**Background**
A crop research group harvests safflower filaments by hand. Every flower head has to be found, trimmed and emptied while the plant stands, and pickers cannot keep up during the short bloom. The group needs a battery-powered field robot that straddles the rows, finds the heads, cuts off their filaments and collects them by suction. Ten a year will be built for research stations.

**Goals**
- Work two rows 500 mm apart in one pass, with the wheels in the furrows and the plants left standing.
- Reach heads 400 to 800 mm above the ground, up to 270 mm either side of the machine's centre.
- Take heads up to 28 mm across. Cutting needs 6 N. Suction reaches 0.18 bar when blocked.
- Carry 1 kg at the picking tool.
- Travel at 3 km/h. Climb 10 % slopes on tilled soil, and keep the picking tool's base level on 10 % slopes along or across the rows.
- Work four hours on a charge, from a 48 V supply.
- Hold 6 litres of filaments in a container that is removed without tools.

**Constraints**
- At most 1.8 m wide, 2.1 m long and 500 kg, for the station's trailer.
- Carry two survey satellite antennas, 152 mm across with 5/8-11 sockets, at least 1.3 m apart for heading.
- People walk beside it: an emergency stop within reach at every corner, and no restart without a deliberate reset (ISO 13849-1).
- Outdoors: dust, dew, showers, 5 to 40 °C.
- Parts and labour at most €30,000 each at ten a year.

# The design

**Fitting between the rows**

1. *Straddle two rows.* The rows stand 250 mm either side of centre and the next ones at 750. Wheels at ±487 run in the furrows. Rolled crop dividers around them span 313 to 661, so they miss the row lines by 63 and 89 mm. A one-row machine would have a 500 mm track. With its mass about 1 m up it would tip at half the side slope, and it would need twice the passes.

2. *A high, square body.* The frame is 1,500 mm each way with its underside at 1,285. The picking camera hangs under it at 1,186, which is 386 above the tallest heads. The legs stand under the frame, because outriggers would use up the trailer's width.

**Reaching a head without carrying motors**

3. *A delta arm.* A cross slide with a vertical slide would drag its lifting motor over the 540 mm working width at every pick. The delta keeps its three servos on the deck. Its arms are 400 long and its forearms 700. At 270 mm to either side, with the tool's mouth from 400 to 800 high, the shoulders stand between 15° above level and 77° below. Their range is 30° up and 80° down.

4. *Shoulder drive.* The head and forearms weigh about 0.8 kg, the payload 1 kg and an upper arm 0.7 kg. If one level arm carried it all, it would need 1.8 × 9.81 × 0.4 + 0.7 × 9.81 × 0.2 = 8.4 N·m. A 400 W servo with a 20:1 gearhead gives 24, and the rest serves leaning forearms and acceleration. The arm tubes are aluminium and the forearms carbon fibre.

5. *The camera slides.* A fixed camera would have the arm in front of some heads. A bought ball screw slide moves it 1,000 mm across the rows to look past the arm.

**Cutting and collecting**

6. *A knife over a fixed knife.* The flower guide opens 33 mm for 28 mm heads and narrows to 18 mm under the fixed knife's 16 mm bore. A crank of radius 9 moves the blade 18 mm, from 8.5 on one side of the bore's centre to 9.5 on the other, so it crosses the whole bore. The gearmotor's 0.1 N·m gives 0.1 / 0.009 = 11 N at mid-stroke, where the crank pushes least. A bronze guide holds the blade down against the suction.

7. *The jug stays in the body.* An empty 7-litre jug weighs 0.76 kg and would use most of the payload if it rode on the head. A hose leads to it instead, hung from a spring balancer. The fan comes after the jug and a mesh filter, which keeps filaments off the impeller.

**Standing level on a slope**

8. *Each leg slides.* A tilting deck would swing the tool sideways over the row. Sliding legs keep it in place. They travel 50 mm in and 100 out. A 10 % slope needs 0.10 × 1,276 = 128 mm along the wheelbase and 97 across the track.

9. *Plain bushes on three rods.* The rated push of one wheel is 130 / 0.205 = 634 N at the ground. Upper and lower guide blocks are 183 apart, so each of the three lower ones takes about 634 × 1,173 / 183 / 3 = 1,355 N. The push rod stands 190 mm from the wheel's axle, which can add another 850 N. Graphite bronze bushes stand 8 kN, which also covers the drive's peak torque.

10. *Push rods for two legs.* On uneven soil a diagonal pair carries the machine. At 500 kg that is 500 × 9.81 / 2 = 2,453 N a leg before friction in the bushes, so the ball screw push rods are rated 3,000 N and have brakes. A tube ties the front and rear leg on each side. One end is slotted, so that each leg still levels by itself.

**Pulling through tilled soil**

11. *Two driven wheels, two casters.* Four driven and steered wheels would need two more traction drives and four steering drives, which would strain the price. With 10 % slope and an assumed 10 % rolling resistance, 500 kg needs 981 N. Two wheels give 1,268 N.

12. *Motor above and behind the wheel.* A 750 W servo, a 30:1 reducer and a 2:1 chain turn the wheel at 50 r/min. At rated torque the chain pulls 130 / 0.0567 = 2,290 N, and the reducer's shaft bears 3,200 N. The reducer slides in slots against a jack screw to tension the chain.

**Power, cables and weather**

13. *Supply.* A 48 V, 86 Ah battery slides out through its own door. The aluminium deck carries and cools the drivers.

14. *Moving cables.* Leads to the legs hang in loops that allow for the lift. Those to the caster forks pass a slip ring, and the camera's runs in an energy chain. The cutter's leads follow one arm, with a free loop at each joint.

15. *Covers.* The roof and panels close on foam. The bay is open around the arm slots, so both controller boards sit under a sealed hood.

**Making ten a year**
- The price rules out moulds and dies. Frame, legs and forks are sawn box section and laser-cut plate, welded and painted.
- Welding pulls long frames out of true. Holes for legs, deck and roof are therefore drilled afterwards from templates, the block seats are ground on the welded column, and peelable shims take up each rod's length.
- Cutter housings, ducts and pipes are sintered nylon, which allows closed shapes without tooling.
- Servo brackets, hubs and elbows are milled aluminium, and the knives are hardened stainless steel.
- Motors, slides, bearings, wheels and most electrical units are bought. The two controller boards are made for this machine.

**Assembly and service**
1. Weld, drill and paint the frame, cages, columns and forks.
2. Slide each column into its cage, then add rods, blocks, bellows, push rod and wheel.
3. Bolt on the legs and fit the ties.
4. Lower in the deck, then fit the camera slide, servos with arms, forearms and head.
5. Add panels, electrics, battery and fan, and wire them.
6. Close the roof, then lower the jug through its collar.

To empty the jug, unscrew its two caps by hand and lift it by its handle.

**Check against the brief**
- Two rows, wheels in the furrows: met, 63 mm clear at the tightest row line with the casters trailing straight. A caster's divider reaches that line at 28° of swivel. Whether branching plants stay standing is to be tested.
- Reach: missed on a 10 % cross slope. On level ground it is met, at both heights and both sides, though the lowest, farthest heads leave only 3° of shoulder travel. On the slope the ground lies 27 mm lower on the downhill side, and the lowest, farthest heads there are missed by about 5 mm when they stand abreast of the arm's centre. Forearms of 720 would reach them, but would hold the second arm's elbow 21 mm higher at rest, where its bolt is about 2 mm too high to pass under the frame. Before release the forearms' length has to be worked out together with that bolt's way in, the highest heads and the deck's slots. The model doesn't have the longer forearms.
- Heads of 28 mm: met, 33 mm mouth. Cutting force: met, 11 N at rated torque and 0.25 / 0.009 = 28 N at the gearmotor's peak, for 6 N and friction. Suction of 0.18 bar: to be tested.
- Payload of 1 kg: met on static torque, 8.4 of 24 N·m.
- Speed: met, 3.9 km/h.
- Climbing: the drive has enough push, 1,268 N for 981, if the soil's rolling resistance is the assumed 10 %; that and grip on loose soil are to be tested.
- Levelling: travel met along and across, with 150 mm. The lifting force is missed on a climb, as the push rods' sum below shows. A 10 % slope running diagonally would need 160 mm.
- Four hours: to be tested. The 4.1 kWh pack allows an average of 1,030 W.
- Container: met, 7 litres nominal. Above about 3 litres the filaments surround the filter, so suction with a full jug is to be tested.
- Size: met, about 1.68 by 1.87 m at any caster angle.
- Mass: met on estimate. The budget is 360 kg, but adding up the pieces gives about 413.
- Antennas: met, 1,500 mm apart.
- Stops: met, one at each corner and one on the console, with a separate reset button. The safety level is to be proven.
- Weather: to be tested. Dust and dew can enter from below, so the sealing that each unit on the deck needs must be settled before release. So must the bay's temperature on a 40 °C day.
- €30,000: not costed. Welded stock, bought drives, casters and the absence of tooling serve it, but parts and labour have to be priced before release.

Guarding the wheel chains is missed, and people walk beside them. Before release each needs a fixed guard round the chain and both sprockets, open only where the tyre runs too close for a wall. Its room at the fork, which the chain passes by 4.7 mm, its fixing, and whether a hand can reach in through the spokes must still be worked out. The model doesn't have these guards.

The casters have no brakes, so only the drive servos' brakes hold the machine on a slope. A test on a 10 % slope, facing up, down and across, where the rear can swing downhill on its casters, must show before release that they do; if not, the casters need brakes too, at some cost.

The front push rods are too weak. One may need about 2,850 N while rolling on the level at 413 kg, with a friction of 0.1 in the bushes. A 10 % climb doubles the wheel's push of 203 N, which adds at least 0.1 × 203 × (1,173 + 990) / 183 = 240 N. That makes 3,090 N, over the 3,000 N rating, so a stronger push rod must be chosen. At the wheel drive's peak of 300 N·m the chain would pull 300 / 0.0567 = 5,290 N, more than the reducer's shaft is rated for. The drivers are therefore set to give at most 180 N·m at the wheel, where the chain pulls 180 / 0.0567 = 3,175 N.

design.py (build123d, millimetres) builds the pieces and their assembly, and ends with product, the parts list, where each made piece names the folder of its shop programs. Its other words: bodies: what moves as one, the first standing still; joins: how the copies of a body hold; joints: a tree, each at 0 in the pose drawn; stops: copies that meet at the end of a range; loops: pins that close a linkage; couples: gears, screws, belts and cables; rolls: how it runs on the floor; springs: their two ends; cables: drawn only; order: each copy with the way it comes from, and how far; show: about six seconds of the product at work; along: threaded on before the wire is fixed; yearly: how many are made in a year; spec: the ratings, loads, sizes and flows of such a product; drives: what moves each axis; tools: tool points with their payload. Part 1 of 6:

FILE: design.py
"""Safflower filament picking robot: a levelling body on four legs, with a delta arm and a suction cutter under it.

The casters are at -y and the drive wheels at +y.
"""
import math
from collections import defaultdict, namedtuple
from functools import cache

from build123d import *


Tube = namedtuple("Tube", "w h wall")
Fold = namedtuple("Fold", "legs angles t radius width")  # legs along the underside, corner to corner
Sleeve = namedtuple("Sleeve", "d bore length edge", defaults=(0.3,))
Bore = namedtuple("Bore", "at along d depth kind fine", defaults=("drill", None))  # kind: drill, sink (with a chamfered mouth), ream or tap; fine: the pitch of a fine thread
X, Y, Z = Vector(1, 0, 0), Vector(0, 1, 0), Vector(0, 0, 1)
BASE = (Align.CENTER, Align.CENTER, Align.MIN)
BOTH = (-1, 1)
THIRDS = (0, 120, 240)
LEAD_IN, PRESS = 0.5, 0.02  # the chamfer at a bore, and what a pressed seat is under size
SEAM = 0.6  # the step where a bought unit's cover meets its case
CLEAR = {1.6: 1.8, 2: 2.4, 3: 3.4, 4: 4.5, 5: 5.5, 6: 6.6, 8: 9, 10: 11}
PITCH = {1.6: 0.35, 2: 0.4, 2.5: 0.45, 3: 0.5, 4: 0.7, 5: 0.8, 6: 1, 8: 1.25, 10: 1.5, 12: 1.75, 16: 2, 20: 2.5}


def polar(r, angle):
    return r * math.cos(math.radians(angle)), r * math.sin(math.radians(angle))


def square(a, b=None):
    """The four corners of a pattern a by b."""
    return [(i * a / 2, j * (b or a) / 2) for i in BOTH for j in BOTH]


def turned(point, angle):
    return tuple(Vector(*point).rotate(Axis.Z, angle))[:2]


def down(points, top, d, depth=None, kind="drill"):
    """Holes from a face at z = top, right through unless a depth is given."""
    return [Bore((x, y, top), (0, 0, -1), d, depth or top, kind) for x, y in points]


# ---- Body
BODY = 1500
HALF = BODY / 2
SILL_Z = 1285
SILL, BEAM, BAR = Tube(30, 30, 2), Tube(30, 60, 2.5), Tube(20, 20, 2)
POST_L = 260
SILL_TOP = SILL_Z + 2 * SILL.h
BAR_Z = SILL_TOP + POST_L
ROOF_Z = BAR_Z + BAR.h
SILL_AT, BAR_AT = HALF - SILL.w / 2, HALF - BAR.w / 2
SPAN, BAR_SPAN = BODY - 2 * SILL.w, BODY - 2 * BAR.w
BAY = (BAR_SPAN - BAR.w) / 2
FRONT_BAY = (BAR_SPAN - 2 * BAR.w) / 3
LEG_BEAM_Y, MID_BEAM_Y, STRINGER_X = 440, -45, 195  # the stringers stand clear of the first arm's leaning forearms
STRINGER_L = SPAN / 2 + MID_BEAM_Y - BEAM.w / 2
STUB_L = SPAN / 2 - STRINGER_X - BEAM.w / 2
BRACE_W, BRACE_T, BRACE_LAP, BRACE_Y = 25, 6, 14, (455, 710)  # a knee brace behind each side panel leads the leg's moment into the top bar
SLEEVE_PLAY, WELD_EDGE = 0.2, 1.5  # sleeves are welded into the tubes and dressed flush, so that the bolts cannot crush them
SILL_SLEEVE = Sleeve(15.8, 9, 2 * SILL.h, BEAM.wall)
Nut = namedtuple("Nut", "d hole length thread wall")  # a rivet nut as set, and the wall that it grips
POST_NUT, SLIDE_NUT, DECK_NUT = Nut(4, 6, 9, 5.5, BAR.wall), Nut(5, 7, 10, 6, BEAM.wall), Nut(6, 9, 13, 8, BEAM.wall)
PANEL_T, PANEL_GAP, PANEL_FLANGE = 1, 2, 17
PANEL_SCREWS = (160, 130)  # on its two flanges, so that the rivet nuts miss each other in a post
PANEL_NOTCH = (6, 8)
PANEL_PLAY, PANEL_TAPE = 1.5, (14, 236, 2)  # foam tape on each flange takes up the play between the welded posts
PANEL_H = POST_L - 2 * PANEL_GAP
EDGE_SEAL, EDGE_LEG = (4, 3), (1.5, 9)  # a foam lip behind the top and bottom edges is squeezed to the gap
PANEL_HOLE = PANEL_FLANGE + PANEL_GAP - BAR.w / 2
DOOR_PLAY, DOOR_FLANGE, DOOR_OPEN = 3, BAR.w - PANEL_GAP, 181  # the middle front panel is the battery's door
DOOR_FOLD = Fold((DOOR_FLANGE, FRONT_BAY - 2 * DOOR_PLAY, DOOR_FLANGE), (90, 90), 1.5, 1.5, PANEL_H)
DOOR_TAPE = (12, PANEL_H, DOOR_PLAY + 1)
HINGE_D, HINGE_L, HINGE_OUT, HINGE_PITCH = 8, 20, 4.5, 190
LATCH_AT, LATCH_WINDOW, LATCH_BEZEL, LATCH_SCREWS = 45, (50, 80), (60, 110, 2), 96
KEEPER, KEEPER_LAP, LATCH_CAM, SPINDLE = (26, 40, 3), 12, (45, 16, 3), 7
CAM_RAMP = (1.8, 25)  # its rise and its slope; it draws the door in on its seals
ROOF_T, ROOF_TAPE, ROOF_GAP = 2, 3.2, 2  # the panels lie on foam tape that is squeezed to the gap
ROOF_SEAM, ROOF_EDGE, ROOF_HOLE, ROOF_FIRST, ROOF_PITCH = 2, 3, 5, 70, 122  # the screws stand close enough to keep the sheet down between them
ROOF_ROW = [ROOF_FIRST + k * ROOF_PITCH for k in range(6)]
CROSS, CROSS_PLAY = Tube(40, BAR.h, BAR.wall), 2  # the roof cross takes two rows of screws; the play at its ends is filled with sealant
CROSS_L, HALF_BAR_L = BAR_SPAN - 2 * CROSS_PLAY, (BAR_SPAN - CROSS.w) / 2 - CROSS_PLAY
CLEAT, CLEAT_HOLE, CLEAT_LAP = (20, 36, 5), 16, 12  # the roof cross lifts out, so that the deck goes in from above
GROMMET_AT, GROMMET_HOLE, ROOF_CABLE, TWIN_PITCH = (-42, -660), 18, 5, 7
BOOT_WALL, BOOT_RISE, BOOT_LIP, BOOT_GRIP = 12, 9, 1.5, 0.5  # the collars round the jug and its pipes touch them only with a thin lip, which sheds the rain
PAD, PAD_L, PAD_OUT = Tube(30, 25, 2), 80, 5  # the pads leave the inner half of the bar to the roof's seal
PAD_TOP = ROOF_Z + PAD.h
MAST_D, MAST_L, MAST_SPIGOT = 20, 80, (12, PAD.h - 0.5)  # the spigot stands in both walls of the pad
MAST_STUD = (15.875, 14, 2.309)  # 5/8-11 UNC, the survey antenna's thread
BUTTON_HOLE, BUTTON_PITCH, BUTTON_DROP = 22.3, 60, 48  # IEC 60947-5-1 panel holes
CONSOLE = (280, 87)
TAB, TAB_DROP, TAB_X, TAB_Y, TAB_T = (50, 58), 34, 744, 680, 3
SONAR_X = 200
NAV_CAMERA_Z, NAV_CAMERA_PITCH = 1700, 65
CAMERA, CAMERA_HOLES = (175, 33, 30), 120
NAV_SHELF, NAV_SEAT, NAV_FOOT_Z = 46, 26, ROOF_Z + 3
NAV_RISE = NAV_CAMERA_Z - NAV_FOOT_Z + polar(NAV_SEAT, NAV_CAMERA_PITCH)[0] - polar(CAMERA[2] / 2, NAV_CAMERA_PITCH)[1]
NAV_FOLD = Fold((NAV_RISE, NAV_SHELF), (180 - NAV_CAMERA_PITCH,), 2, 2, 140)
TOWER_Z, TOWER_HOLES, TOWER_OUT, TOWER_POLE = 1555, 60, 50, 213
TOWER_D, TOWER_BASE, TOWER_LENS, TOWER_RING = 50, 46, 40, 10

# ---- Legs, each about its column's centre, with +y toward the middle of the robot
LEG_X, LEG_Y = 487, 643
LIFT = (-50, 100)
FOOT_Z, FOOT_T = 504, 12
FOOT_TOP = FOOT_Z + FOOT_T
COLUMN_IN, COLUMN_T, COLUMN_L = 28, 5, 707
SEAT_W, SEAT_DEPTH = 56, 0.5  # the blocks' seats are ground on the welded column
SEAT_R = COLUMN_IN + COLUMN_T - SEAT_DEPTH
COLUMN_W = 2 * math.sqrt(3) * COLUMN_IN
BLOCK, BLOCK_AXIS, BLOCK_HOLES, BLOCK_Z = (54, 50, 35), 21, 40, (990, 1173)  # SC20UU housing, with a plain bronze bush that bears the wheel's push
BLOCK_RECESS, BLOCK_GROOVE = (32, 4), (33.4, 1.2, 2.8)  # at each end; the groove takes the bead of a bellows
ROD_D, ROD_THREAD = 20, 18
ROD_R = SEAT_R + BLOCK_AXIS
COLLAR_Z, COLLAR_T, COLLAR_CORNER, COLLAR_WINDOW = 817, 15, (27, 138), (6.5, 62)
CAGE_T, CAGE_POST, CAGE_POST_R = 8, Tube(30, 20, 3), 124
CAGE_LOW, CAGE_TOP = COLLAR_Z + COLLAR_T, SILL_Z - CAGE_T
CAGE_L = CAGE_TOP - CAGE_LOW
SHIM = (8.4, ROD_D, 1)  # peeled to suit the welded cage
ROD_TOP = CAGE_TOP - SHIM[2]
ROD_L = ROD_TOP - CAGE_LOW
CAGE_PLATE = [(126, LEG_Y - HALF), (126, -45), (65, 218)]
CAGE_BOLTS_OUT, CAGE_BOLTS_IN = 100, 40
LONG_BELLOWS, MIDDLE_BELLOWS = BLOCK_Z[0] - BLOCK[1] / 2 - CAGE_LOW, BLOCK_Z[1] - BLOCK_Z[0] - BLOCK[1]
SHORT_BELLOWS = ROD_TOP - BLOCK_Z[1] - BLOCK[1] / 2
BELLOWS_D, BELLOWS_ROOT, BELLOWS_WALL, CUFF_D, CLIP_W = 38, 21.5, 0.5, 24, 8
BREATHER = 1.5  # each end bellows breathes by a hole in its first fold, sheltered by the column
STAND, STAND_Y, SHELF_Z, SHELF_T = Tube(25, 40, 2), 173, 918, 8
SHELF_Y = (143, 213)
SHELF_TOP = SHELF_Z + SHELF_T
FOOT_BACK = STAND_Y + STAND.h / 2
CASTER_W, CASTER_FOOT_FRONT, DRIVE_FOOT_FRONT = 156, -57, -45
PUSH_Y, LUG_T, LUG_GAP, LUG_PIN, LUG_R = 178, 5, 21, 22, 12
PUSH_L = CAGE_TOP - SHELF_TOP - 2 * LUG_PIN
PUSH_MOTOR, PUSH_MOTOR_X, PUSH_MOTOR_L, PUSH_BRAKE_L = 57, 49, 112, 30  # NEMA 23, the long frame, so that two legs on a diagonal lift the body
WIRE_X, WIRE_HOLES, WIRE_SENSOR, WIRE_END = -44, 30, (24, 50, 50), 12
TIE, TIE_Z, TIE_Y, TIE_END, TIE_LUG_T, TIE_PLAY = Tube(40, 40, 2), 660, 420, 18, 6, 0.5
TIE_SLOT = (-6, 20)  # the bush's travel from its place with level legs: what the lifts need, and 6 more each way for the welding
TIE_BUSH = (16, 24, 3)  # a tie is pinned at one end and slotted at the other, so that each leg levels by itself, and it only limits their spread
TIE_SLEEVE = Sleeve(17.8, 10.2, TIE.w, WELD_EDGE)
TIE_X = LEG_X - CASTER_W / 2 + TIE_PLAY + TIE.w / 2
TIE_REACH = LEG_Y - FOOT_BACK - TIE_Y

# ---- Wheels, forks and shrouds
WHEEL_R, TYRE_W, RIM_R, TREAD_PITCHES = 205, 86, 127, 26  # 3.00-10
FORK, FORK_IN, FORK_END = Tube(50, 25, 3), 69, 30
FORK_OUT = FORK_IN + FORK.h
FORK_SLEEVE = Sleeve(24.8, 20.2, FORK.h, 1)
DRIVE_W = 2 * FORK_OUT
DRIVE_AXLE_Y = -12
AXLE_D, AXLE_SEAT, AXLE_END = 19.98, FORK_OUT - 3, 119
WASHERS = {2: (2.2, 5, 0.3), 6: (6.4, 12, 1.6), 16: (17, 30, 3), 20: (21, 37, 3)}  # ISO 7089
HUB_HALF, HUB_BOLTS, HUB_PILOT = 50, 76, 58
HUB_SEAL, HUB_WAIST, FORK_PLAY = (26.9, 47, 7), 30, 0.25  # the seals and the waist keep the spacers on the axis; the axle's nuts draw up the play
WHEEL_BEARING, KING_BEARING = (20, 47, 14, 28.6), (30, 55, 17, 40)  # 6204, and tapered 32006 back to back
KING_Y, CROWN_Z, KNEE_Z, RAKE = 108, 428, 390, 25
TRAIL = (KNEE_Z - WHEEL_R) * math.tan(math.radians(RAKE))
SHANK_L = (KNEE_Z - WHEEL_R) / math.cos(math.radians(RAKE)) + FORK_END
HOUSING_D, HOUSING_L, HOUSING_FLANGE, HOUSING_BOLTS, HOUSING_BORE = 66, 84, (98, 16), 82, 49
HOUSING_Z = FOOT_Z - HOUSING_FLANGE[1]
KING_COLLAR, RING_D, RING_H, ROTOR_D, ROTOR_H = 36, 70, 22, 54, 32  # a slip ring takes the load cell leads to the fork
KING_SEAT, KING_NUT = HOUSING_Z - CROWN_Z, HOUSING_Z + HOUSING_L - CROWN_Z
KING_D, KING_SPIGOT, KING_ROOT = KING_BEARING[0] - 0.01, 25, 0.8
KING_SHIM = (30.2, 36, 1)  # peeled until spacer and shim are 0.02 to 0.05 shorter than the gap measured between the seated cones
CHAIN_PITCH, CHAIN_LINKS, ROLLER_D, TOOTH_W, CHAIN_X = 12.7, 84, 8.51, 7.2, 56  # ISO 606 08B-1
SMALL_TEETH, LARGE_TEETH = 14, 28
SPROCKET_FACE = CHAIN_X - TOOTH_W / 2
REDUCER_Z, REDUCER_X, REDUCER_FLANGE, REDUCER_CORNER, REDUCER_BOLTS, REDUCER_PILOT, REDUCER_SHAFT = 496, 28, 90, 5, 100, 80, 22  # 90 mm planetary reducer, low enough for the slack chain to pass under the foot
MOUNT_T, MOUNT_HALF, MOUNT_SLOT, PILOT_PLATE_T, SHAFT_WINDOW = 10, 55, 7.2, 6, 30
TENSION, TENSION_ANGLE = (-3, 13), 45  # the slots run away from the wheel, and take up more than two links
JACK_BLOCK, JACK_OUT, JACK_L = (20, 15, 12), 6, 35  # a jack screw bears the chain's pull
JACK_TIP = (REDUCER_FLANGE - REDUCER_CORNER) / math.sqrt(2)
JACK_END = JACK_TIP - TENSION[0] + 1 + JACK_BLOCK[2]
SHROUD_R, SHROUD_T, SHROUD_H, SHROUD_Z, SHROUD_ARC, SHROUD_OUT, SHROUD_Y = 415, 1.5, 200, 255, (-40, 51), 174, 10
RIB_W, RIB_T = 22, 3
CELL, CELL_Z, CELL_HOLES, CELL_FIXED, CELL_FREE, CELL_PAD = (104, 30, 23), 280, 20, 9, 75, (50, 36, 8)
STRUT_W, STRUT_T, STRUT_ARM, STRUT_ARM_T, STRUT_HOLE, STRUT_PITCH = 40, 10, 38, 5, 31, 26  # the upright bears the twist of a push on the shroud's nose
STRUT_X, STRUT_Z, STRUT_L = FORK_OUT + CELL_PAD[2] + CELL[2], SHROUD_Z - SHROUD_H / 2 + RIB_T + STRUT_ARM_T, SHROUD_H - 2 * (RIB_T + STRUT_ARM_T)

# ---- Delta arm
DECK_T, DECK_HALF, DECK_TONGUE = 6, 600, (230, 714)
DECK_Z = SILL_TOP + DECK_T
ARM_ANGLES = (-90, 30, 150)
SHOULDER_R, SHOULDER_H, ARM_L, FOREARM_L, PAIR, WRIST_R = 130, 40, 400, 700, 64, 48
SWING = (-30, 80)  # below the level
HEAD = Vector(-20, 0, 750)
SLOT = [(100, 20), (200, 20), (235, 54), (300, 54), (380, 145), (455, 145), (520, 90), (560, 54)]  # radius and half width; it flares for the leaning forearms
BRACKET, BRACKET_L, BRACKET_Y, BRACKET_HOLES = Tube(60, 70, 8), 90, 20, [(u, v) for u in (28, 50) for v in (-38, 38)]
DOWEL, DOWEL_U = (4, 12), 39  # two locate each bracket on the deck
DOWEL_HOLE, DOWEL_SLOT = 4.02, (5, 4.04)  # one places the bracket by a reamed hole; the other only clocks it, in a slot that points at the first
GEARHEAD_PILOT, GEARHEAD_BOLTS, ARM_SHAFT, ARM_KEY = 40, 52, 14, (5, 9.3)  # 60 mm planetary gearhead
ARM_D, ARM_WALL, SOCKET_D, SOCKET_L, FITTING_H, ARM_BOLT = 25, 2, 25.1, 36, 36, 18
HUB_W, HUB_L, HUB_BACK = 32, 68, 20
HUB_BOSS, HUB_SLIT, CLAMP_X, CLAMP_AT = (26, 7), 1.5, -12.5, (-1.5, 10)  # the boss stops on the shaft's shoulder, and two screws draw the slit shut
LOBE_W, ELBOW_L, ELBOW_NOSE, ELBOW_NECK, ELBOW_SHOULDER = 40, 72, 7.5, 14, 32
ARM_TUBE_L = ARM_L - HUB_L - ELBOW_L + 2 * SOCKET_L
BALL_D, BALL_OUT, EYE_L, INSERT_COLLAR, FOREARM_D, FOREARM_BORE, CROSS_HOLE = 16, 9, 28, 24, 10, 8, 5.1
HOOK_AT, HOOK_SEAT, HOOK_WIRE = 20, 7, 1  # the groove in the insert for the spring between two forearms

# ---- Cutter head, with x along its long lobe
PLATFORM_T, LOBE_L, LONG_LOBE, COVER_T = 14, 56, 66, 6
LID = -PLATFORM_T / 2
LOBE_SLEEVE = Sleeve(7, CROSS_HOLE, LOBE_W)  # takes the cross bolt's pull off the nylon
CHAMBER = [(-24, 24), (24, 24), (30, LOBE_W / 2), (LONG_LOBE, LOBE_W / 2)]
CHAMBER_Z, GUIDE_D, GUIDE_Z, FLOWER_D = -31, 36, -50, 16  # the guide takes flower heads to 28 across
LOBE_BEVEL, LOBE_BEVEL_X = 7, 53  # the rod ends swing over the long lobe's edges
HEAD_SCREWS = [(-21, 0), *[(x, s * y) for x, y in ((-20.5, 20.5), (16, 21.5), (56, 10.5)) for s in BOTH]]
COVER_SCREWS = [(s * y, z) for y, z in ((14, 0), (17, -23)) for s in BOTH]
HOSE_SEAT, HOSE_BORE, HOSE_D, HOSE_GRIP = 30, 25, 32, 0.6
CRANK_X, CRANK_R, CRANK_D, CRANK_T, CRANK_Z, SPOKE = 38, 9, 24, 6, -15.3, 4.5
MOTOR_Z, MOTOR_HOLES = -5.5, 9  # N20 gearmotor
BED_Z, FIXED_KNIFE_T, KNIFE_T, SLIDER_TOP, SLIDER_PLAY = -24, 1, 2, -16.3, 0.5
KNIFE, KNIFE_EDGE, KNIFE_BEVEL, KNIFE_SCREWS, KNIFE_SEAT = (33.5, 24), 8.5, 25, [(17.5, 0), (37, 0)], -18.7
GIB_T, GIB_PLAY, GIB_WINDOW, GIB_FRONT = 3.5, 0.05, 18, -13  # the knife guide's lips hold the blade down on both sides, over its whole stroke
SLIDER_Z, GIB_TOP = BED_Z + KNIFE_T, BED_Z + GIB_T
FIXED_KNIFE = [(-17.5, 18.5), (16, 18.5), (21.5, 16.5), (44, 16.5)]
FIXED_KNIFE_SCREWS, FIXED_KNIFE_LAND = [(x, s * 15.3) for x in (-13, 12) for s in BOTH], 0.3
STEM_W, YOKE, TAIL_END, MAGNET = 12, (9, 28), 57, (3, 2)
CRANK_PIN, PIN_OUT = (3, 10), 4.5
BAFFLE_X, BAFFLE_T, BAFFLE_W = 22, 1, 42
HALL_Z, HALL_TIP = -19, 58.5

# ---- Camera slide, suction and electrics
SLIDE_AT, SLIDE_SCREW, SLIDE_TRAVEL, SLIDE_LEAD, SLIDE_POSE = Vector(0, -90, 1256), 1070, 1000, 4, 60
SLIDE_BOLTS, CARRIAGE_DROP, CARRIAGE_HOLES, CARRIAGE_FRONT = (-480, -160, 160, 480), 34, (30, 44), 28
CAMERA_FOLD = Fold((89, 58), (90,), 3, 3, 140)  # its upright leads the energy chain
CAMERA_PLATE_Z = -CARRIAGE_DROP - CAMERA_FOLD.t
TRACK_END, TRACK_HOLES, TRACK_R, TRACK_Z = (30, 15, 22), 18, 28, 14  # the energy chain's end brackets, its bend, and its lower run above the slide's screw
TROUGH_AT = Vector(15, -26, SLIDE_AT.Z + TRACK_Z - TRACK_END[1] / 2 - 3)
TROUGH_FOLD = Fold((25, SILL_TOP - 2 - TROUGH_AT.Z, 22), (90, -90), 2, 2, 1110)
TROUGH_WEB, TROUGH_HOLE, TROUGH_X = TROUGH_AT.Y + TROUGH_FOLD.legs[0], 12, (-450, -250, 280, 480)
TROUGH_NOTCH = (420, 8)  # its flange is cut away under the screws of the delta and the tilt sensor
LEAD_AT = (-60, -14)
JUG_AT, JUG_D, JUG_H, JUG_NECK, JUG_PORT = (-342, -290), 170, 378, (-6, -10), (10, 50)
JUG_GRIP, JUG_GRIP_Z = (120, 130, 14), 310  # a moulded handle above the roof: its width, its reach from the axis, and its bar
SCREEN_D, SCREEN_L, SCREEN_RIM = 33, 220, 1
CRADLE_T, CRADLE_H, CRADLE_EARS = 3, 60, [polar(97, a + 90) for a in THIRDS]
RISER_AT, RISER_HOLES = (-494, -300), [(0, -24), (0, 24)]
FAN_AT, FAN_D, FAN_H, FAN_EARS = (-540, -135), 140, 76, [polar(80, a) for a in THIRDS]
FAN_MOUTH = Vector(FAN_D / 2 - 24, FAN_D / 2 + 25, 47)
FAN_BORE, FAN_WALL, DUCT_Y, DUCT_EARS = (34, 36), 3, 180, 66  # the duct leads the fan's air out through the deck
BALANCER_AT, BALANCER_EARS, BALANCER_DROP, SLING_Z = (-420, -160), 80, 70, 1040  # a spring balancer carries the moving hose above the crop
BARB_L = 16
PIPE_TOP = ROOF_Z + ROOF_GAP + ROOF_T + 14  # rigid pipes bring both hose tails above the roof, where their clips can be reached
BATTERY, BATTERY_Y, STRAP_Y = (370, 384, 200), 497, (400, 620)
BATTERY_FOOT, BATTERY_BOLT = (22, 3), (110, 12)  # two bolts behind the door hold the pack by its foot; without them it slides out on the tray
BATTERY_FRONT, TRAY_BACK = BATTERY_Y + BATTERY[1] / 2, BATTERY_Y - BATTERY[1] / 2 - 3
STRAP_GAP, STRAP_W = 1.5, BATTERY[0] + 4  # the straps guide the pack, and keep it from jumping
STRAP_FOLD = Fold((28, BATTERY[2] + STRAP_GAP, STRAP_W, BATTERY[2] + STRAP_GAP, 28), (90, -90, -90, 90), 2, 2, 30)
STRAP_HOLE = STRAP_W / 2 + 17
SOCKET_AT, ISOLATOR_AT = (-540, 150), (555, 90)
TRAY_FOLD = Fold((22, DECK_TONGUE[1] - TRAY_BACK), (90,), 2, 2, 430)  # open toward the door
BOARD, BOARD_AT, BOARD_LIFT = (574, 495, 8), (408, -447), 50
BOARD_Z = DECK_Z + BOARD_LIFT + BOARD[2]
BOARD_POSTS = [(134, -215), (575, -212), (150, -505), (545, -585)]
PCB, PCB_HOLES, PCB_AT, PCB_LIFT = (100, 80, 1.6), square(91, 71), [(190, -290), (320, -290)], 8
PCB_PLUGS = {"supply": (-32, 33), "knife": (-17, 33), "fan": (-2, 33), "hall": (14, 33), "can": (31, 33), "steps": (-20, -33), "i2c": (8, -33), "rs485": (28, -33)}
CONTROLLERS = ("Picking controller", "Levelling controller")
PLUG_CABLES = ({"supply": 4, "knife": 3, "fan": 4, "hall": 3, "can": 4}, {"supply": 4, "can": 4, "steps": 5, "i2c": 4, "rs485": 4})  # on each controller, with their diameters
HOOD, HOOD_WALL, HOOD_FLANGE, HOOD_SCREWS = (240, 92, 40), 2.5, (262, 126, 3), square(180, 112)  # a sealed hood keeps dust and dew off both controllers
PCB_LED, LIGHT_PIPE = (17, -10), (5, 31)  # a light pipe shows each board's status lamp through the hood
HOOD_AT, HOOD_TAPE, HOOD_GAP, ENTRY_W = tuple(sum(c) / 2 for c in zip(*PCB_AT)), 3, 2, 14
FLANGE, FLANGE_T, TERMINAL_H = 12, 2, 8
Unit = namedtuple("Unit", "size places bought grams finish")
DECK_UNITS = {
    "Wheel driver": Unit((150, 100, 48), [(-500, 535), (500, 535)], "servo driver 48 V 20 A, 60 A peak, CAN, with brake output and safe torque off", 650, "black paint"),
    "Arm driver": Unit((140, 45, 100), [(480, -140), (480, -80), (480, -20)], "servo driver 48 V 10 A, 30 A peak, CAN, with brake output and safe torque off", 450, "black paint"),
    "Stepper driver": Unit((110, 34, 76), [(-510, -565), (-360, -565), (-510, -500), (-360, -500), (-210, -500)], "stepper driver 24 V 4.2 A, with enable and limit switch inputs and a brake output", 280, "black paint"),
    "Converter 24 V": Unit((140, 100, 50), [(320, 535)], "DC-DC converter 48 V to 24 V 15 A with fused outputs", 900, "aluminium"),
    "Converter 12 V": Unit((140, 90, 40), [(-320, 535)], "DC-DC converter 48 V to 12 V 10 A with fused outputs", 500, "aluminium"),
    "Converter 5 V": Unit((100, 60, 35), [(-510, 385)], "DC-DC converter 48 V to 5 V 10 A with fused outputs", 300, "aluminium"),
    "Fuse": Unit((60, 52, 35), [(262, 393)], "two-way fuse holder 58 V with an 80 A main fuse, a 25 A charging fuse and a minus stud", 170, "black plastic"),
    "Fuse box": Unit((120, 44, 35), [(-330, 459), (330, 459)], "six-way fuse box 58 V 100 A with minus bar", 200, "black plastic"),
    "Filter": Unit((90, 55, 40), [(385, 385)], "DC line filter 48 V 80 A", 450, "aluminium"),
    "Contactor": Unit((70, 60, 70), [(515, 385), (548, 290)], "DC contactor 48 V 200 A with mirror contact, 24 V coil", 450, "black plastic"),
    "Precharge unit": Unit((60, 40, 30), [(553, 190)], "precharge unit 48 V, with a 22 ohm 50 W resistor and a contact that closes when charged", 120, "aluminium"),
    "Battery module": Unit((80, 55, 28), [(-380, 385)], "battery management module, on the pack's own 48 V standby supply", 120, "dark grey plastic"),
    "Inertial unit": Unit((48, 48, 24), [(-265, 385)], "inertial unit 5 V, 6 g, 2000 deg/s, CAN with a 120 ohm terminator", 90, "#d8a040 paint"),
    "Tilt sensor": Unit((44, 36, 20), [(0, 0)], "two-axis inclinometer 5 V, I2C", 50, "black plastic"),
}
BOARD_UNITS = {
    "Computer": Unit((250, 160, 55), [(260, -605)], "fanless industrial computer 12 V 30 W, 8 GB, 128 GB, CAN with a 120 ohm terminator", 2000, "white paint"),
    "Vision computer": Unit((110, 90, 50), [(470, -642)], "vision computer 12 V 25 W", 600, "black paint"),
    "Network switch": Unit((90, 65, 28), [(620, -650)], "five-port network switch 12 V", 250, "blue paint"),
    "Access point": Unit((90, 65, 28), [(620, -540)], "wireless access point 12 V", 250, "blue paint"),
    "Receiver": Unit((130, 95, 40), [(202, -440)], "two-antenna RTK satellite receiver with radio 12 V", 550, "dark grey paint"),
    "IO module": Unit((100, 70, 35), [(345, -440)], "distributed I/O module 24 V, CAN, with load cell inputs", 250, "grey plastic"),
    "Safety relay": Unit((100, 90, 45), [(475, -480)], "two-channel safety relay 24 V with monitored manual reset, contactor monitoring and a signal contact", 300, "yellow plastic"),
    "Relay unit": Unit((100, 55, 30), [(610, -445)], "four-way relay unit 24 V 16 A with force-guided contacts", 200, "blue plastic"),
    "Opto module": Unit((80, 55, 25), [(610, -360)], "ten-way opto-isolation module 24 V", 100, "green plastic"),
    "AD module": Unit((80, 55, 25), [(610, -275)], "eight-way A/D module 24 V, RS485", 100, "grey plastic"),
    "Slide controller": Unit((75, 55, 20), [(465, -360)], "microcontroller module 5 V in its case", 60, "blue plastic"),
    "Loudspeaker": Unit((70, 70, 40), [(465, -270)], "alarm loudspeaker 24 V 5 W", 200, "black plastic"),
}
DECK_SCREWS = {"front": (-580, -230, 230, 580), "middle": (-580, -290, 290, 580), "stringer": (-580, -250)}


def pitch_radius(teeth):
    return CHAIN_PITCH / 2 / math.sin(math.pi / teeth)


def chain_rollers():
    """The rollers of one half of the chain, from the far side of the large sprocket to the far side of the small one."""
    large = [Vector(polar(pitch_radius(LARGE_TEETH), 180 - k * 360 / LARGE_TEETH)) for k in range(LARGE_TEETH // 4 + 1)]
    small = [Vector(polar(pitch_radius(SMALL_TEETH), k * 360 / SMALL_TEETH)) for k in range(SMALL_TEETH // 4, -1, -1)]
    free = CHAIN_LINKS // 2 - len(large) - len(small) + 2
    centres = math.sqrt((free * CHAIN_PITCH) ** 2 - (large[-1].Y - small[0].Y) ** 2) - small[0].X
    small = [p + X * centres for p in small]
    return centres, [*large, *(large[-1] + (small[0] - large[-1]) * (k / free) for k in range(1, free)), *small]


def shoulder_angle(angle, head=HEAD):
    """How far below the level the upper arm on that bearing stands, with the head at that place."""
    x, y = turned((head.X, head.Y), -angle)
    x, drop = x + WRIST_R - SHOULDER_R, DECK_Z + SHOULDER_H - head.Z
    reach = math.hypot(x, drop)
    return math.degrees(math.atan2(drop, x) - math.acos((ARM_L**2 + reach**2 + y**2 - FOREARM_L**2) / (2 * ARM_L * reach)))


def unit_holes(unit):
    return [(x + s * (unit.size[0] + FLANGE) / 2, y) for x, y in unit.places for s in BOTH]


def shifted(points, by, way=1):
    return [(x + way * by[0], y + way * by[1]) for x, y in points]


def sill_holes(places, tube, d, depth, kind="drill", side=1, off=0):
    """Upright holes in a lying tube, from its top (side 1) or its underside, so far off its middle."""
    return [Bore((off, side * tube.h / 2, z), (0, -side, 0), d, depth, kind) for z in places]


def sunk_holes(places):
    """The screw passes the top wall of a bar, and bears on the lower one."""
    return sill_holes(places, BAR, 10.5, BAR.wall) + sill_holes(places, BAR, CLEAR[5], BAR.wall, side=-1)


def roof_taps(middle, rows=(0,), ways=BOTH):
    """For the roof's screws, in a bar that has the middle of the body so far along it."""
    return [b for off in rows for b in sill_holes([middle + s * at for s in ways for at in ROOF_ROW], BAR, 4, BAR.wall, "tap", off=off)]


def post_holes(*ways):
    """In the wall where a panel starts, and in the wall where one ends."""
    return [Bore((x * BAR.w / 2, y * BAR.h / 2, (POST_L + s * apart) / 2), (-x, -y, 0), POST_NUT.hole, BAR.wall, "sink") for (x, y), apart in zip(ways, PANEL_SCREWS) for s in BOTH]


CHAIN_CENTRES, ROLLERS = chain_rollers()
REDUCER_Y = DRIVE_AXLE_Y + math.sqrt(CHAIN_CENTRES**2 - (REDUCER_Z - WHEEL_R) ** 2)

# ---- Hole patterns; those that span the welded frame are drilled after welding, from a template of the leg, the deck or the roof
ROD_AT = [turned((0, -ROD_R), a) for a in THIRDS]
CAGE_BOLTS = [(s * x, y) for x, y in ((CAGE_BOLTS_OUT, LEG_Y - SILL_AT), (CAGE_BOLTS_IN, LEG_Y - LEG_BEAM_Y)) for s in BOTH]
HOUSING_AT = [polar(HOUSING_BOLTS / 2, a) for a in (45, 135, 225, 315)]
RING_SCREWS = [(0, s * HOUSING_BOLTS / 2) for s in BOTH]
HUB_AT = [polar(HUB_BOLTS / 2, a) for a in range(30, 360, 60)]
REDUCER_AT = [polar(REDUCER_BOLTS / 2, a) for a in (45, 135, 225, 315)]
GEARHEAD_AT = [polar(GEARHEAD_BOLTS / 2, a) for a in (45, 135, 225, 315)]
WIRE_SCREWS = [(WIRE_X, STAND_Y + s * WIRE_HOLES / 2) for s in BOTH]
CAMERA_SCREWS = [(s * CAMERA_HOLES / 2, 0) for s in BOTH]
CARRIAGE_SCREWS = square(*CARRIAGE_HOLES)
TRACK_SCREWS = [(s * TRACK_HOLES / 2, 0) for s in BOTH]
TROUGH_SCREWS = [(x, TROUGH_WEB + TROUGH_HOLE) for x in TROUGH_X]
DUCT_SCREWS = [(FAN_MOUTH.X + s * DUCT_EARS / 2, DUCT_Y) for s in BOTH]
BALANCER_SCREWS = [(s * BALANCER_EARS / 2, 0) for s in BOTH]
BRACKET_DOWELS = [(DOWEL_U, v) for _, v in BRACKET_HOLES[:2]]
SEAM_ROWS = [s * CROSS.w / 4 for s in BOTH]
ROOF_SCREWS = [p for row in (SEAM_ROWS[0], -BAR_AT) for at in ROOF_ROW for p in ((row, -at), (-at, row))]
BOOTS = {"Jug collar": (JUG_D, [JUG_AT]), "Hose collar": (HOSE_D, [RISER_AT, FAN_AT])}
STRAP_SCREWS = [(s * STRAP_HOLE, y) for s in BOTH for y in STRAP_Y]
BATTERY_BOLTS = [(s * BATTERY_BOLT[0], BATTERY_FRONT + BATTERY_BOLT[1]) for s in BOTH]
DECK_BOLTS = [*[(x, LEG_BEAM_Y) for x in DECK_SCREWS["front"]], *[(x, MID_BEAM_Y) for x in DECK_SCREWS["middle"]], *[(s * STRINGER_X, y) for s in BOTH for y in DECK_SCREWS["stringer"]]]
END_SILL_HOLES = sill_holes([HALF + s * LEG_X + k * CAGE_BOLTS_OUT for s in BOTH for k in BOTH], SILL, SILL_SLEEVE.d + SLEEVE_PLAY, SILL.h)
FRONT_BEAM_HOLES = sill_holes([SPAN / 2 + s * LEG_X + k * CAGE_BOLTS_IN for s in BOTH for k in BOTH], BEAM, SILL_SLEEVE.d + SLEEVE_PLAY, BEAM.h) + sill_holes([SPAN / 2 + x for x in DECK_SCREWS["front"]], BEAM, DECK_NUT.hole, BEAM.wall, "sink")
MID_BEAM_HOLES = sill_holes([SPAN / 2 + x for x in DECK_SCREWS["middle"]], BEAM, DECK_NUT.hole, BEAM.wall, "sink") + sill_holes([SPAN / 2 + x for x in SLIDE_BOLTS], BEAM, SLIDE_NUT.hole, BEAM.wall, "sink", -1)
STRINGER_HOLES = sill_holes([SPAN / 2 + y for y in DECK_SCREWS["stringer"]], BEAM, DECK_NUT.hole, BEAM.wall, "sink")
STUB_HOLES = sill_holes([SPAN / 2 - LEG_X + k * CAGE_BOLTS_IN for k in BOTH], BEAM, SILL_SLEEVE.d + SLEEVE_PLAY, BEAM.h)
CORNER_POST_HOLES = post_holes((1, 0), (0, 1))
MID_POST_HOLES = post_holes((1, 0), (-1, 0))
HINGE_POST_HOLES, LATCH_POST_HOLES = MID_POST_HOLES[:2], MID_POST_HOLES[2:]
TOWER_POST_HOLES = MID_POST_HOLES + sill_holes([TOWER_Z - SILL_TOP + s * TOWER_HOLES / 2 for s in BOTH], BAR, POST_NUT.hole, BAR.wall, "sink", -1)
END_BAR_HOLES, SIDE_BAR_HOLES = roof_taps(HALF), roof_taps(BAR_SPAN / 2)
CROSS_BAR_HOLES = sunk_holes([CLEAT_HOLE - CROSS_PLAY, BAR_SPAN - CLEAT_HOLE - CROSS_PLAY]) + roof_taps(CROSS_L / 2, SEAM_ROWS)
HALF_BAR_HOLES = sunk_holes([HALF_BAR_L + CROSS_PLAY - CLEAT_HOLE]) + roof_taps(-CROSS.w / 2, SEAM_ROWS, [1])
CLEAT_HOLES = down([(0, CLEAT_HOLE)], CLEAT[2], 5, kind="tap")
PAD_HOLES = sill_holes([PAD_L / 2], PAD, MAST_SPIGOT[0] + SLEEVE_PLAY, PAD.h, off=-PAD_OUT)
CAGE_PLATE_HOLES = down(CAGE_BOLTS, CAGE_T, 8, kind="tap") + down([(WIRE_X, STAND_Y)], CAGE_T, 4, kind="tap") + down(ROD_AT, CAGE_T, CLEAR[8])
COLLAR_HOLES = down(ROD_AT, COLLAR_T, CLEAR[8])
COLUMN_HOLES = down([(x, z - FOOT_TOP + y) for z in BLOCK_Z for x, y in square(BLOCK_HOLES)], COLUMN_T - SEAT_DEPTH, 5, kind="tap")
CASTER_FOOT_HOLES = down(shifted(HOUSING_AT, (0, KING_Y)), FOOT_T, CLEAR[8])
SHELF_HOLES = down(WIRE_SCREWS, SHELF_T, CLEAR[4])
LUG_HOLES = down([(0, LUG_PIN)], LUG_T, 8.4)
TIE_HOLES = [Bore((TIE.w / 2, 0, TIE_END + k * 2 * TIE_Y), (-1, 0, 0), TIE_SLEEVE.d + SLEEVE_PLAY, TIE.w) for k in (0, 1)]
FORK_HOLES = sill_holes([FORK_END], FORK, FORK_SLEEVE.d + SLEEVE_PLAY, FORK.h)
CROWN_HOLES = sill_holes([FORK_OUT], FORK, KING_SPIGOT, FORK.h)
HOUSING_HOLES = down(HOUSING_AT, HOUSING_FLANGE[1], 8, kind="tap") + down(RING_SCREWS, HOUSING_FLANGE[1], 4, kind="tap")
CELL_PAD_HOLES = down([(s * CELL_HOLES / 2, 0) for s in BOTH], CELL_PAD[2], 8, kind="tap")
JACK_HOLES = down([(0, JACK_OUT)], JACK_BLOCK[2], 6, kind="tap")
PILOT_PLATE_HOLES = down(REDUCER_AT, PILOT_PLATE_T, CLEAR[6])
STRUT_HOLES = down([(s * CELL_HOLES / 2, CELL_Z - STRUT_Z) for s in BOTH], STRUT_T, CLEAR[8])
STRUT_ARM_HOLES = down([(s * STRUT_PITCH / 2, STRUT_HOLE) for s in BOTH], STRUT_ARM_T, 6, kind="tap")
BRACKET_FOOT_HOLES = [Bore((u, 0, v), (0, 1, 0), CLEAR[6], BRACKET.wall) for u, v in BRACKET_HOLES] + [Bore((u, 0, v), (0, 1, 0), DOWEL_HOLE, BRACKET.wall, "ream") for u, v in BRACKET_DOWELS[:1]]
ARM_TUBE_HOLES = [Bore((0, ARM_D / 2, z), (0, -1, 0), CROSS_HOLE, ARM_D) for z in (SOCKET_L - ARM_BOLT, ARM_TUBE_L - SOCKET_L + ARM_BOLT)]
HUB_HOLES = [
    Bore((HUB_L - ARM_BOLT, FITTING_H / 2, 0), (0, -1, 0), CROSS_HOLE, FITTING_H),
    *[Bore((CLAMP_X, s * FITTING_H / 2, z), (0, -s, 0), d, (FITTING_H - HUB_SLIT) / 2, kind) for s, d, kind in ((-1, CLEAR[6], "drill"), (1, 6, "tap")) for z in CLAMP_AT],
]
ELBOW_HOLES = [Bore((ARM_BOLT - ELBOW_L, FITTING_H / 2, 0), (0, -1, 0), CROSS_HOLE, FITTING_H)]
CRANK_HOLES = [Bore((-CRANK_D / 2, 0, CRANK_T / 2), (1, 0, 0), 2.5, CRANK_D / 2 - 1.2, "tap")]
KNIFE_HOLES = down(shifted(KNIFE_SCREWS, (KNIFE_EDGE, 0), -1), KNIFE_T, 2, kind="tap")
COVER_HOLES = down(COVER_SCREWS, COVER_T, 2.4) + [Bore((0, HALL_Z, COVER_T), (0, 0, -1), 8, COVER_T, "tap", 1)]
DECK_HOLES = [
    *down([turned((SHOULDER_R + v, BRACKET_Y + u), a) for a in ARM_ANGLES for u, v in BRACKET_HOLES] + STRAP_SCREWS + BATTERY_BOLTS, DECK_T, 6, kind="tap"),
    *down([turned((SHOULDER_R + v, BRACKET_Y + u), a) for a in ARM_ANGLES for u, v in BRACKET_DOWELS], DECK_T, DOWEL[0] - PRESS, kind="ream"),
    *down(BOARD_POSTS, DECK_T, 5, kind="tap"),
    *down(TROUGH_SCREWS + shifted(DUCT_SCREWS, FAN_AT) + shifted(BALANCER_SCREWS, BALANCER_AT), DECK_T, 4, kind="tap"),
    *down([p for unit in DECK_UNITS.values() for p in unit_holes(unit)] + shifted(CRADLE_EARS, JUG_AT) + shifted(FAN_EARS, FAN_AT) + shifted(RISER_HOLES, RISER_AT), DECK_T, 4, kind="tap"),
]
BOARD_HOLES = [
    *down(shifted(BOARD_POSTS, BOARD_AT, -1), BOARD[2], CLEAR[5]),
    *down(shifted([p for unit in BOARD_UNITS.values() for p in unit_holes(unit)] + shifted(HOOD_SCREWS, HOOD_AT), BOARD_AT, -1), BOARD[2], 4, kind="tap"),
    *down(shifted([p for at in PCB_AT for p in shifted(PCB_HOLES, at)], BOARD_AT, -1), BOARD[2], 3, kind="tap"),
]

# ---- Outlines of the turned pieces: (diameter, z), from the low end up
STUD_D, STUD_L, STUD_PITCH = MAST_STUD
MAST_OUTLINE = [(MAST_SPIGOT[0] - 1, -MAST_SPIGOT[1]), (MAST_SPIGOT[0], 0.5 - MAST_SPIGOT[1]), (MAST_SPIGOT[0], 0), (MAST_D, 0), (MAST_D, MAST_L), (12.5, MAST_L), (12.5, MAST_L + 4), (STUD_D, MAST_L + 4), (STUD_D, MAST_L + STUD_L - 1.5), (STUD_D - 3, MAST_L + STUD_L)]
ROD_OUTLINE = [(ROD_D - 2, 0), (ROD_D, 1), (ROD_D, ROD_L - 1), (ROD_D - 2, ROD_L)]
AXLE_HALF = [(AXLE_D, AXLE_SEAT - 0.5), (AXLE_D - 1, AXLE_SEAT), (13, AXLE_SEAT), (13, AXLE_SEAT + 4), (16, AXLE_SEAT + 4), (16, AXLE_END - 1.5), (13, AXLE_END)]
AXLE_OUTLINE = [(d, -z) for d, z in reversed(AXLE_HALF)] + AXLE_HALF
KINGPIN_OUTLINE = [(KING_SPIGOT - 1.2, 0), (KING_SPIGOT - SLEEVE_PLAY, 0.5), (KING_SPIGOT - SLEEVE_PLAY, FORK.h), (KING_COLLAR, FORK.h), (KING_COLLAR, KING_SEAT), (KING_D, KING_SEAT), (KING_D, KING_NUT - 3.5), (KING_D - 1, KING_NUT - 3), (16.4, KING_NUT - 3), (16.4, KING_NUT + 1), (20, KING_NUT + 1), (20, KING_NUT + 27.2), (16.4, KING_NUT + 29)]
HOUSING_OUTLINE = [(HOUSING_FLANGE[0] - 2, 0), (HOUSING_FLANGE[0], 1), HOUSING_FLANGE, (HOUSING_D, HOUSING_FLANGE[1]), (HOUSING_D, HOUSING_L - 1), (HOUSING_D - 2, HOUSING_L)]
HOUSING_SEAT = [(KING_BEARING[1] + 2 * LEAD_IN, 0), (KING_BEARING[1] - PRESS, LEAD_IN), (KING_BEARING[1] - PRESS, KING_BEARING[2]), (HOUSING_BORE, KING_BEARING[2])]
HOUSING_INSIDE = HOUSING_SEAT + [(d, HOUSING_L - z) for d, z in reversed(HOUSING_SEAT)]
WHEEL_SPACER, HUB_SPACER, KING_SPACER = Sleeve(27, 20.2, FORK_IN - HUB_HALF - FORK_PLAY, 1), Sleeve(27, 20.2, 2 * (HUB_HALF - WHEEL_BEARING[2])), Sleeve(KING_SHIM[1], KING_SHIM[0], HOUSING_L - 2 * KING_BEARING[2] - KING_SHIM[2])
BUSH_L = TIE_BUSH[2] + TIE_LUG_T + TIE_PLAY
BUSH_OUTLINE = [(TIE_BUSH[1], 0), (TIE_BUSH[1], TIE_BUSH[2]), (TIE_BUSH[0], TIE_BUSH[2]), (TIE_BUSH[0], BUSH_L - 0.4), (TIE_BUSH[0] - 0.8, BUSH_L)]
BUSH_BORE = TIE_SLEEVE.bore
GROOVE = [(d, z - HOOK_AT) for d, z in ((FOREARM_D, -1), (HOOK_SEAT, -1), (HOOK_SEAT, 1), (FOREARM_D, 1))]
INSERT_OUTLINE = [(7.1, -INSERT_COLLAR - 18), (7.9, -INSERT_COLLAR - 17.6), (7.9, -INSERT_COLLAR), (FOREARM_D, -INSERT_COLLAR), *GROOVE, (FOREARM_D, 0), (4.6, 0), (4.6, 2), (6, 2), (6, 9.3), (4.6, 10)]
SPIGOT_OUTLINE = [(HOSE_SEAT - 1.5, LID), (HOSE_SEAT - 0.5, LID + 0.5), (HOSE_SEAT - 0.5, 0), (36, 0), (36, 5), (34, 6), (HOSE_BORE, 6), (HOSE_BORE, 5 + BARB_L), (HOSE_BORE - 2, 6 + BARB_L)]
SPIGOT_BORE = 20


# ---- Features that many pieces share
def frame(origin, z=Z, x=None):
    """A place: its origin, the way its z points, and the way its x points."""
    return Location(Plane(origin, x_dir=x, z_dir=z) if x is not None else Plane(origin, z_dir=z))


def drill(bores):
    """Cuts holes in the part that is being built."""
    for d, depth in {(b.d, b.depth) for b in bores}:
        with Locations(*[frame(Vector(b.at) - Vector(b.along), b.along) for b in bores if (b.d, b.depth) == (d, depth)]):
            Cylinder(d / 2, depth + 2, align=BASE, mode=Mode.SUBTRACT)
    for b in bores:
        if b.kind == "sink":
            lead_in(b.at, -Vector(b.along), b.d)


def lead_in(at, out, d):
    """Chamfers the mouth of a bore in the part that is being built."""
    with Locations(frame(at, -Vector(out))):
        Cone(d / 2 + LEAD_IN, d / 2 - LEAD_IN, 2 * LEAD_IN, align=BASE, mode=Mode.SUBTRACT)


def circles(points, d):
    """Cuts round holes in the sketch that is being built."""
    with Locations(*points):
        Circle(d / 2, mode=Mode.SUBTRACT)


def mirrored(half):
    """An outline from its half at +x."""
    return [*half, *[(-x, y) for x, y in reversed(half)]]


def along_x(half):
    """An outline from its half at +y."""
    return [*[(x, -y) for x, y in half], *reversed(half)]


def lathe(outline, inside=()):
    """Revolves an outline of (diameter, z) about z, in the part that is being built."""
    inside = inside or [(0, outline[0][1]), (0, outline[-1][1])]
    with BuildSketch(Plane.XZ) as section:
        Polygon(*[(d / 2, z) for d, z in (*outline, *reversed(inside))], align=None)
    revolve(section.sketch, Axis.Z)


def bored(outline, d):
    return [(d, outline[0][1]), (d, outline[-1][1])]


def rod(d, z0, z1, at=(0, 0), mode=Mode.ADD):
    with Locations((*at, z0)):
        Cylinder(d / 2, z1 - z0, align=BASE, mode=mode)


def block(x, y, z, mode=Mode.ADD):
    with Locations((x[0], y[0], z[0])):
        Box(x[1] - x[0], y[1] - y[0], z[1] - z[0], align=Align.MIN, mode=mode)


def hexagon(flats, z0, z1, mode=Mode.ADD):
    with BuildSketch(Plane.XY.offset(z0)) as section:
        RegularPolygon(flats / 2, 6, major_radius=False)
    extrude(section.sketch, z1 - z0, mode=mode)


def motor_body(plane, size, length, corner):
    """A square motor frame with cut corners, standing on a plane."""
    with BuildSketch(plane) as section:
        Rectangle(size, size)
        chamfer(section.vertices(), corner)
    extrude(section.sketch, length)


def case_screws(places, d):
    """The sunk socket heads of a bought unit's own screws, in the part that is being built."""
    with Locations(*places):
        rod(d + 1, -1.5, 0, mode=Mode.SUBTRACT)
        rod(d, -1.5, -0.2)
    with BuildSketch(*places) as sockets:
        RegularPolygon(d / 4, 6, major_radius=False)
    extrude(sockets.sketch, -1.2, mode=Mode.SUBTRACT)


def tube(size, length, holes=(), start=0, end=0):
    """A length of box section along z, with its ends mitred by start and end."""
    with BuildPart() as part:
        with BuildSketch(Plane.XY.offset(-size.w if start else 0)):
            RectangleRounded(size.w, size.h, size.wall + 1)
            RectangleRounded(size.w - 2 * size.wall, size.h - 2 * size.wall, 1, mode=Mode.SUBTRACT)
        extrude(amount=length + size.w * (bool(start) + bool(end)))
        if start:
            split(bisect_by=Plane.XY.rotated((0, -start, 0)), keep=Keep.TOP)
        if end:
            split(bisect_by=Plane(Z * length, z_dir=Z.rotate(Axis.Y, -end)), keep=Keep.BOTTOM)
        drill(holes)
    return part.part


def flats(fold):
    """The straight lengths of a bent strip."""
    backs = [0, *((fold.radius + fold.t * (a > 0)) * math.tan(math.radians(abs(a) / 2)) for a in fold.angles), 0]
    return [leg - a - b for leg, a, b in zip(fold.legs, backs, backs[1:])]


def on_leg(fold, leg, along, y=0):
    """A place on the underside of a bent strip, so far along a leg from its corner, with z into the metal."""
    corner, heading = Vector(0, y, 0), X
    for length, angle in zip(fold.legs[:leg], fold.angles):
        corner, heading = corner + heading * length, heading.rotate(Axis.Y, -angle)
    return Plane(corner + heading * along, x_dir=heading, z_dir=heading.cross(Y))


def leg_holes(fold, holes):
    return [Bore(p.origin, p.z_dir, d, fold.t) for leg, along, y, d in holes for p in [on_leg(fold, leg, along, y)]]


def bend(fold):
    """Adds a bent strip that starts along +x and is fold.width wide across y."""
    with BuildSketch(Plane.XZ) as section:
        with BuildLine():
            ends = []
            for lift in (0, fold.t):
                tip, heading = Y * lift, X
                for length, angle in zip(flats(fold), (*fold.angles, 0)):
                    tip = Line(tip, tip + heading * length) @ 1
                    if angle:
                        arc = JernArc(tip, heading, fold.radius + (fold.t - lift if angle > 0 else lift), angle)
                        tip, heading = arc @ 1, arc % 1
                ends.append(tip)
            Line((0, 0), (0, fold.t))
            Line(*ends)
        make_face()
    extrude(section.sketch, fold.width / 2, both=True)


def sleeve_outline(size):
    return [(size.d - 2 * size.edge, 0), (size.d, size.edge), (size.d, size.length - size.edge), (size.d - 2 * size.edge, size.length)]


def sleeve(size):
    with BuildPart() as part:
        lathe(sleeve_outline(size), bored(sleeve_outline(size), size.bore))
    return part.part


# ---- Body
@cache
def make_end_sill():
    return tube(SILL, BODY, END_SILL_HOLES)


@cache
def make_side_sill():
    return tube(SILL, SPAN)


@cache
def make_front_beam():
    return tube(BEAM, SPAN, FRONT_BEAM_HOLES)


@cache
def make_middle_beam():
    return tube(BEAM, SPAN, MID_BEAM_HOLES)


@cache
def make_stringer():
    return tube(BEAM, STRINGER_L, STRINGER_HOLES)


@cache
def make_stub_beam():
    return tube(BEAM, STUB_L, STUB_HOLES)


@cache
def make_sill_sleeve():
    return sleeve(SILL_SLEEVE)


@cache
def make_corner_post():
    return tube(BAR, POST_L, CORNER_POST_HOLES)


@cache
def make_middle_post():
    return tube(BAR, POST_L, MID_POST_HOLES)


@cache
def make_hinge_post():
    return tube(BAR, POST_L, HINGE_POST_HOLES)


@cache
def make_latch_post():
    return tube(BAR, POST_L, LATCH_POST_HOLES)


@cache
def make_tower_post():
    return tube(BAR, POST_L, TOWER_POST_HOLES)


@cache
def make_end_bar():
    return tube(BAR, BODY, END_BAR_HOLES)


@cache
def make_side_bar():
    return tube(BAR, BAR_SPAN, SIDE_BAR_HOLES)


@cache
def make_cross_bar():
    return tube(CROSS, CROSS_L, CROSS_BAR_HOLES)


@cache
def make_half_bar():
    return tube(CROSS, HALF_BAR_L, HALF_BAR_HOLES)


def cleat(lap):
    """It butts on a post, or laps under a bar."""
    with BuildPart() as part:
        with BuildSketch() as outline:
            with Locations((0, -lap)):
                Rectangle(CLEAT[0], CLEAT[1] + lap, align=(Align.CENTER, Align.MIN))
            fillet(outline.vertices().group_by(Axis.Y)[-1], 3)
        extrude(amount=CLEAT[2])
        drill(CLEAT_HOLES)
    return part.part


@cache
def make_cleat():
    return cleat(0)


@cache
def make_front_cleat():
    return cleat(CLEAT_LAP)


@cache
def make_antenna_pad():
    return tube(PAD, PAD_L, PAD_HOLES)


@cache
def make_mast():
    with BuildPart() as part:
        lathe(MAST_OUTLINE)
    return part.part


@cache
def make_knee_brace():
    """About the middle of its foot, which stands on the sill; its head laps on the side bar."""
    run, rise = BRACE_Y[1] - BRACE_Y[0], POST_L + BRACE_LAP
    half = BRACE_W / 2 * math.hypot(run, rise) / rise
    with BuildPart() as part:
        with BuildSketch():
            Polygon((-half, 0), (half, 0), (run + half, rise), (run - half, rise), align=None)
        extrude(amount=BRACE_T)
    return part.part


def hanging_plate(size, holes):
    """A plate that is welded under a sill by its edge at y = 0, with holes for 22 mm devices."""
    with BuildPart() as part:
        with BuildSketch() as outline:
            Rectangle(*size, align=(Align.CENTER, Align.MAX))
            fillet(outline.vertices().group_by(Axis.Y)[0], 2)
            circles(holes, BUTTON_HOLE)
        extrude(amount=TAB_T)
    return part.part


@cache
def make_console():
    return hanging_plate(CONSOLE, [(k * BUTTON_PITCH, -BUTTON_DROP) for k in range(-2, 3)])


@cache
def make_button_tab():
    return hanging_plate(TAB, [(0, -TAB_DROP)])


NAV_HOLES = [(1, NAV_SEAT, x, CLEAR[3]) for x, _ in CAMERA_SCREWS]


@cache
def make_camera_bracket():
    with BuildPart() as part:
        bend(NAV_FOLD)
        drill(leg_holes(NAV_FOLD, NAV_HOLES))
    return part.part


def panel_fold(bay):
    return Fold((PANEL_FLANGE, bay - 2 * PANEL_PLAY, PANEL_FLANGE), (90, 90), PANEL_T, PANEL_T, PANEL_H)


PANEL_HOLES = [(leg, along, s * apart / 2, CLEAR[4]) for leg, along, apart in zip((0, 2), (PANEL_HOLE, PANEL_FLANGE - PANEL_HOLE), PANEL_SCREWS) for s in BOTH]


def panel(bay):
    """A panel that is screwed to the posts from inside, by two flanges; its corners are notched for the welds."""
    with BuildPart() as part:
        bend(panel_fold(bay))
        drill(leg_holes(panel_fold(bay), PANEL_HOLES))
        with Locations(*[(0, s * PANEL_H / 2, z) for s in BOTH for z in (0, panel_fold(bay).legs[1])]):
            Box(4 * PANEL_FLANGE, 2 * PANEL_NOTCH[1], 2 * PANEL_NOTCH[0], mode=Mode.SUBTRACT)
    return part.part


@cache
def make_side_panel():
    return panel(BAY)


@cache
def make_front_panel():
    return panel(FRONT_BAY)


DOOR_HOLES = [(1, LATCH_AT, s * LATCH_SCREWS / 2, CLEAR[5]) for s in BOTH]


@cache
def make_battery_door():
    with BuildPart() as part:
        bend(DOOR_FOLD)
        drill(leg_holes(DOOR_FOLD, DOOR_HOLES))
        with Locations(on_leg(DOOR_FOLD, 1, LATCH_AT)):
            Box(*LATCH_WINDOW, 4 * DOOR_FOLD.t, mode=Mode.SUBTRACT)
    return part.part


@cache
def make_door_keeper():
    """The door shuts on its one side, and the latch's cam turns behind it."""
    with BuildPart() as part:
        with BuildSketch():
            RectangleRounded(*KEEPER[:2], 3)
        extrude(amount=KEEPER[2])
    return part.part


def pad_notches(angles):
    """Cuts the room for the antenna pads and their welds from the sketch that is being built."""
    for angle in angles:
        with Locations(polar(HALF + PAD_OUT, angle)):
            Rectangle(PAD.w + 2, PAD_L + 10, rotation=angle, mode=Mode.SUBTRACT)


def roof_panel(boots):
    """About the middle of the body, whose corner is at -x, -y."""
    side = HALF - ROOF_EDGE - ROOF_SEAM / 2
    with BuildPart() as part:
        with BuildSketch() as outline:
            with Locations((-ROOF_SEAM / 2, -ROOF_SEAM / 2)):
                Rectangle(side, side, align=Align.MAX)
            pad_notches((180, 270))
            fillet(outline.vertices(), 2)
            circles(ROOF_SCREWS, ROOF_HOLE)
            circles([GROMMET_AT], GROMMET_HOLE)
            for d, places in boots:
                circles(places, d + 2 * BOOT_WALL)
        extrude(amount=ROOF_T)
    return part.part


@cache
def make_roof_panel():
    return roof_panel(())


@cache
def make_jug_panel():
    return roof_panel(BOOTS.values())


@cache
def make_deck():
    """The delta's fixed plate, which also carries and cools the drivers."""
    with BuildPart() as part:
        with BuildSketch() as outline:
            Polygon(*mirrored([(DECK_HALF, -DECK_HALF), (DECK_HALF, DECK_HALF), (DECK_TONGUE[0], DECK_HALF), DECK_TONGUE]), align=None)
            for angle in ARM_ANGLES:
                Polygon(*along_x(SLOT), align=None, rotation=angle, mode=Mode.SUBTRACT)
            fillet(outline.vertices(), 8)
            circles(DECK_BOLTS, CLEAR[6])
            circles([(i * LEG_X + k * CAGE_BOLTS_IN, j * LEG_BEAM_Y) for i in BOTH for j in BOTH for k in BOTH], 24)
            circles([RISER_AT], HOSE_D + 2)
            circles([SOCKET_AT, ISOLATOR_AT], BUTTON_HOLE)
            circles([LEAD_AT], GROMMET_HOLE)
            circles(shifted([(FAN_MOUTH.X, DUCT_Y)], FAN_AT), FAN_BORE[0])
        extrude(amount=DECK_T)
        drill(DECK_HOLES)
    return part.part


@cache
def make_control_board():
    with BuildPart() as part:
        with BuildSketch():
            RectangleRounded(*BOARD[:2], 8)
        extrude(amount=BOARD[2])
        drill(BOARD_HOLES)
    return part.part


def bare_board():
    with BuildPart() as part:
        with BuildSketch():
            Rectangle(*PCB[:2])
            circles(PCB_HOLES, 3.2)
        extrude(amount=PCB[2])
    return part.part
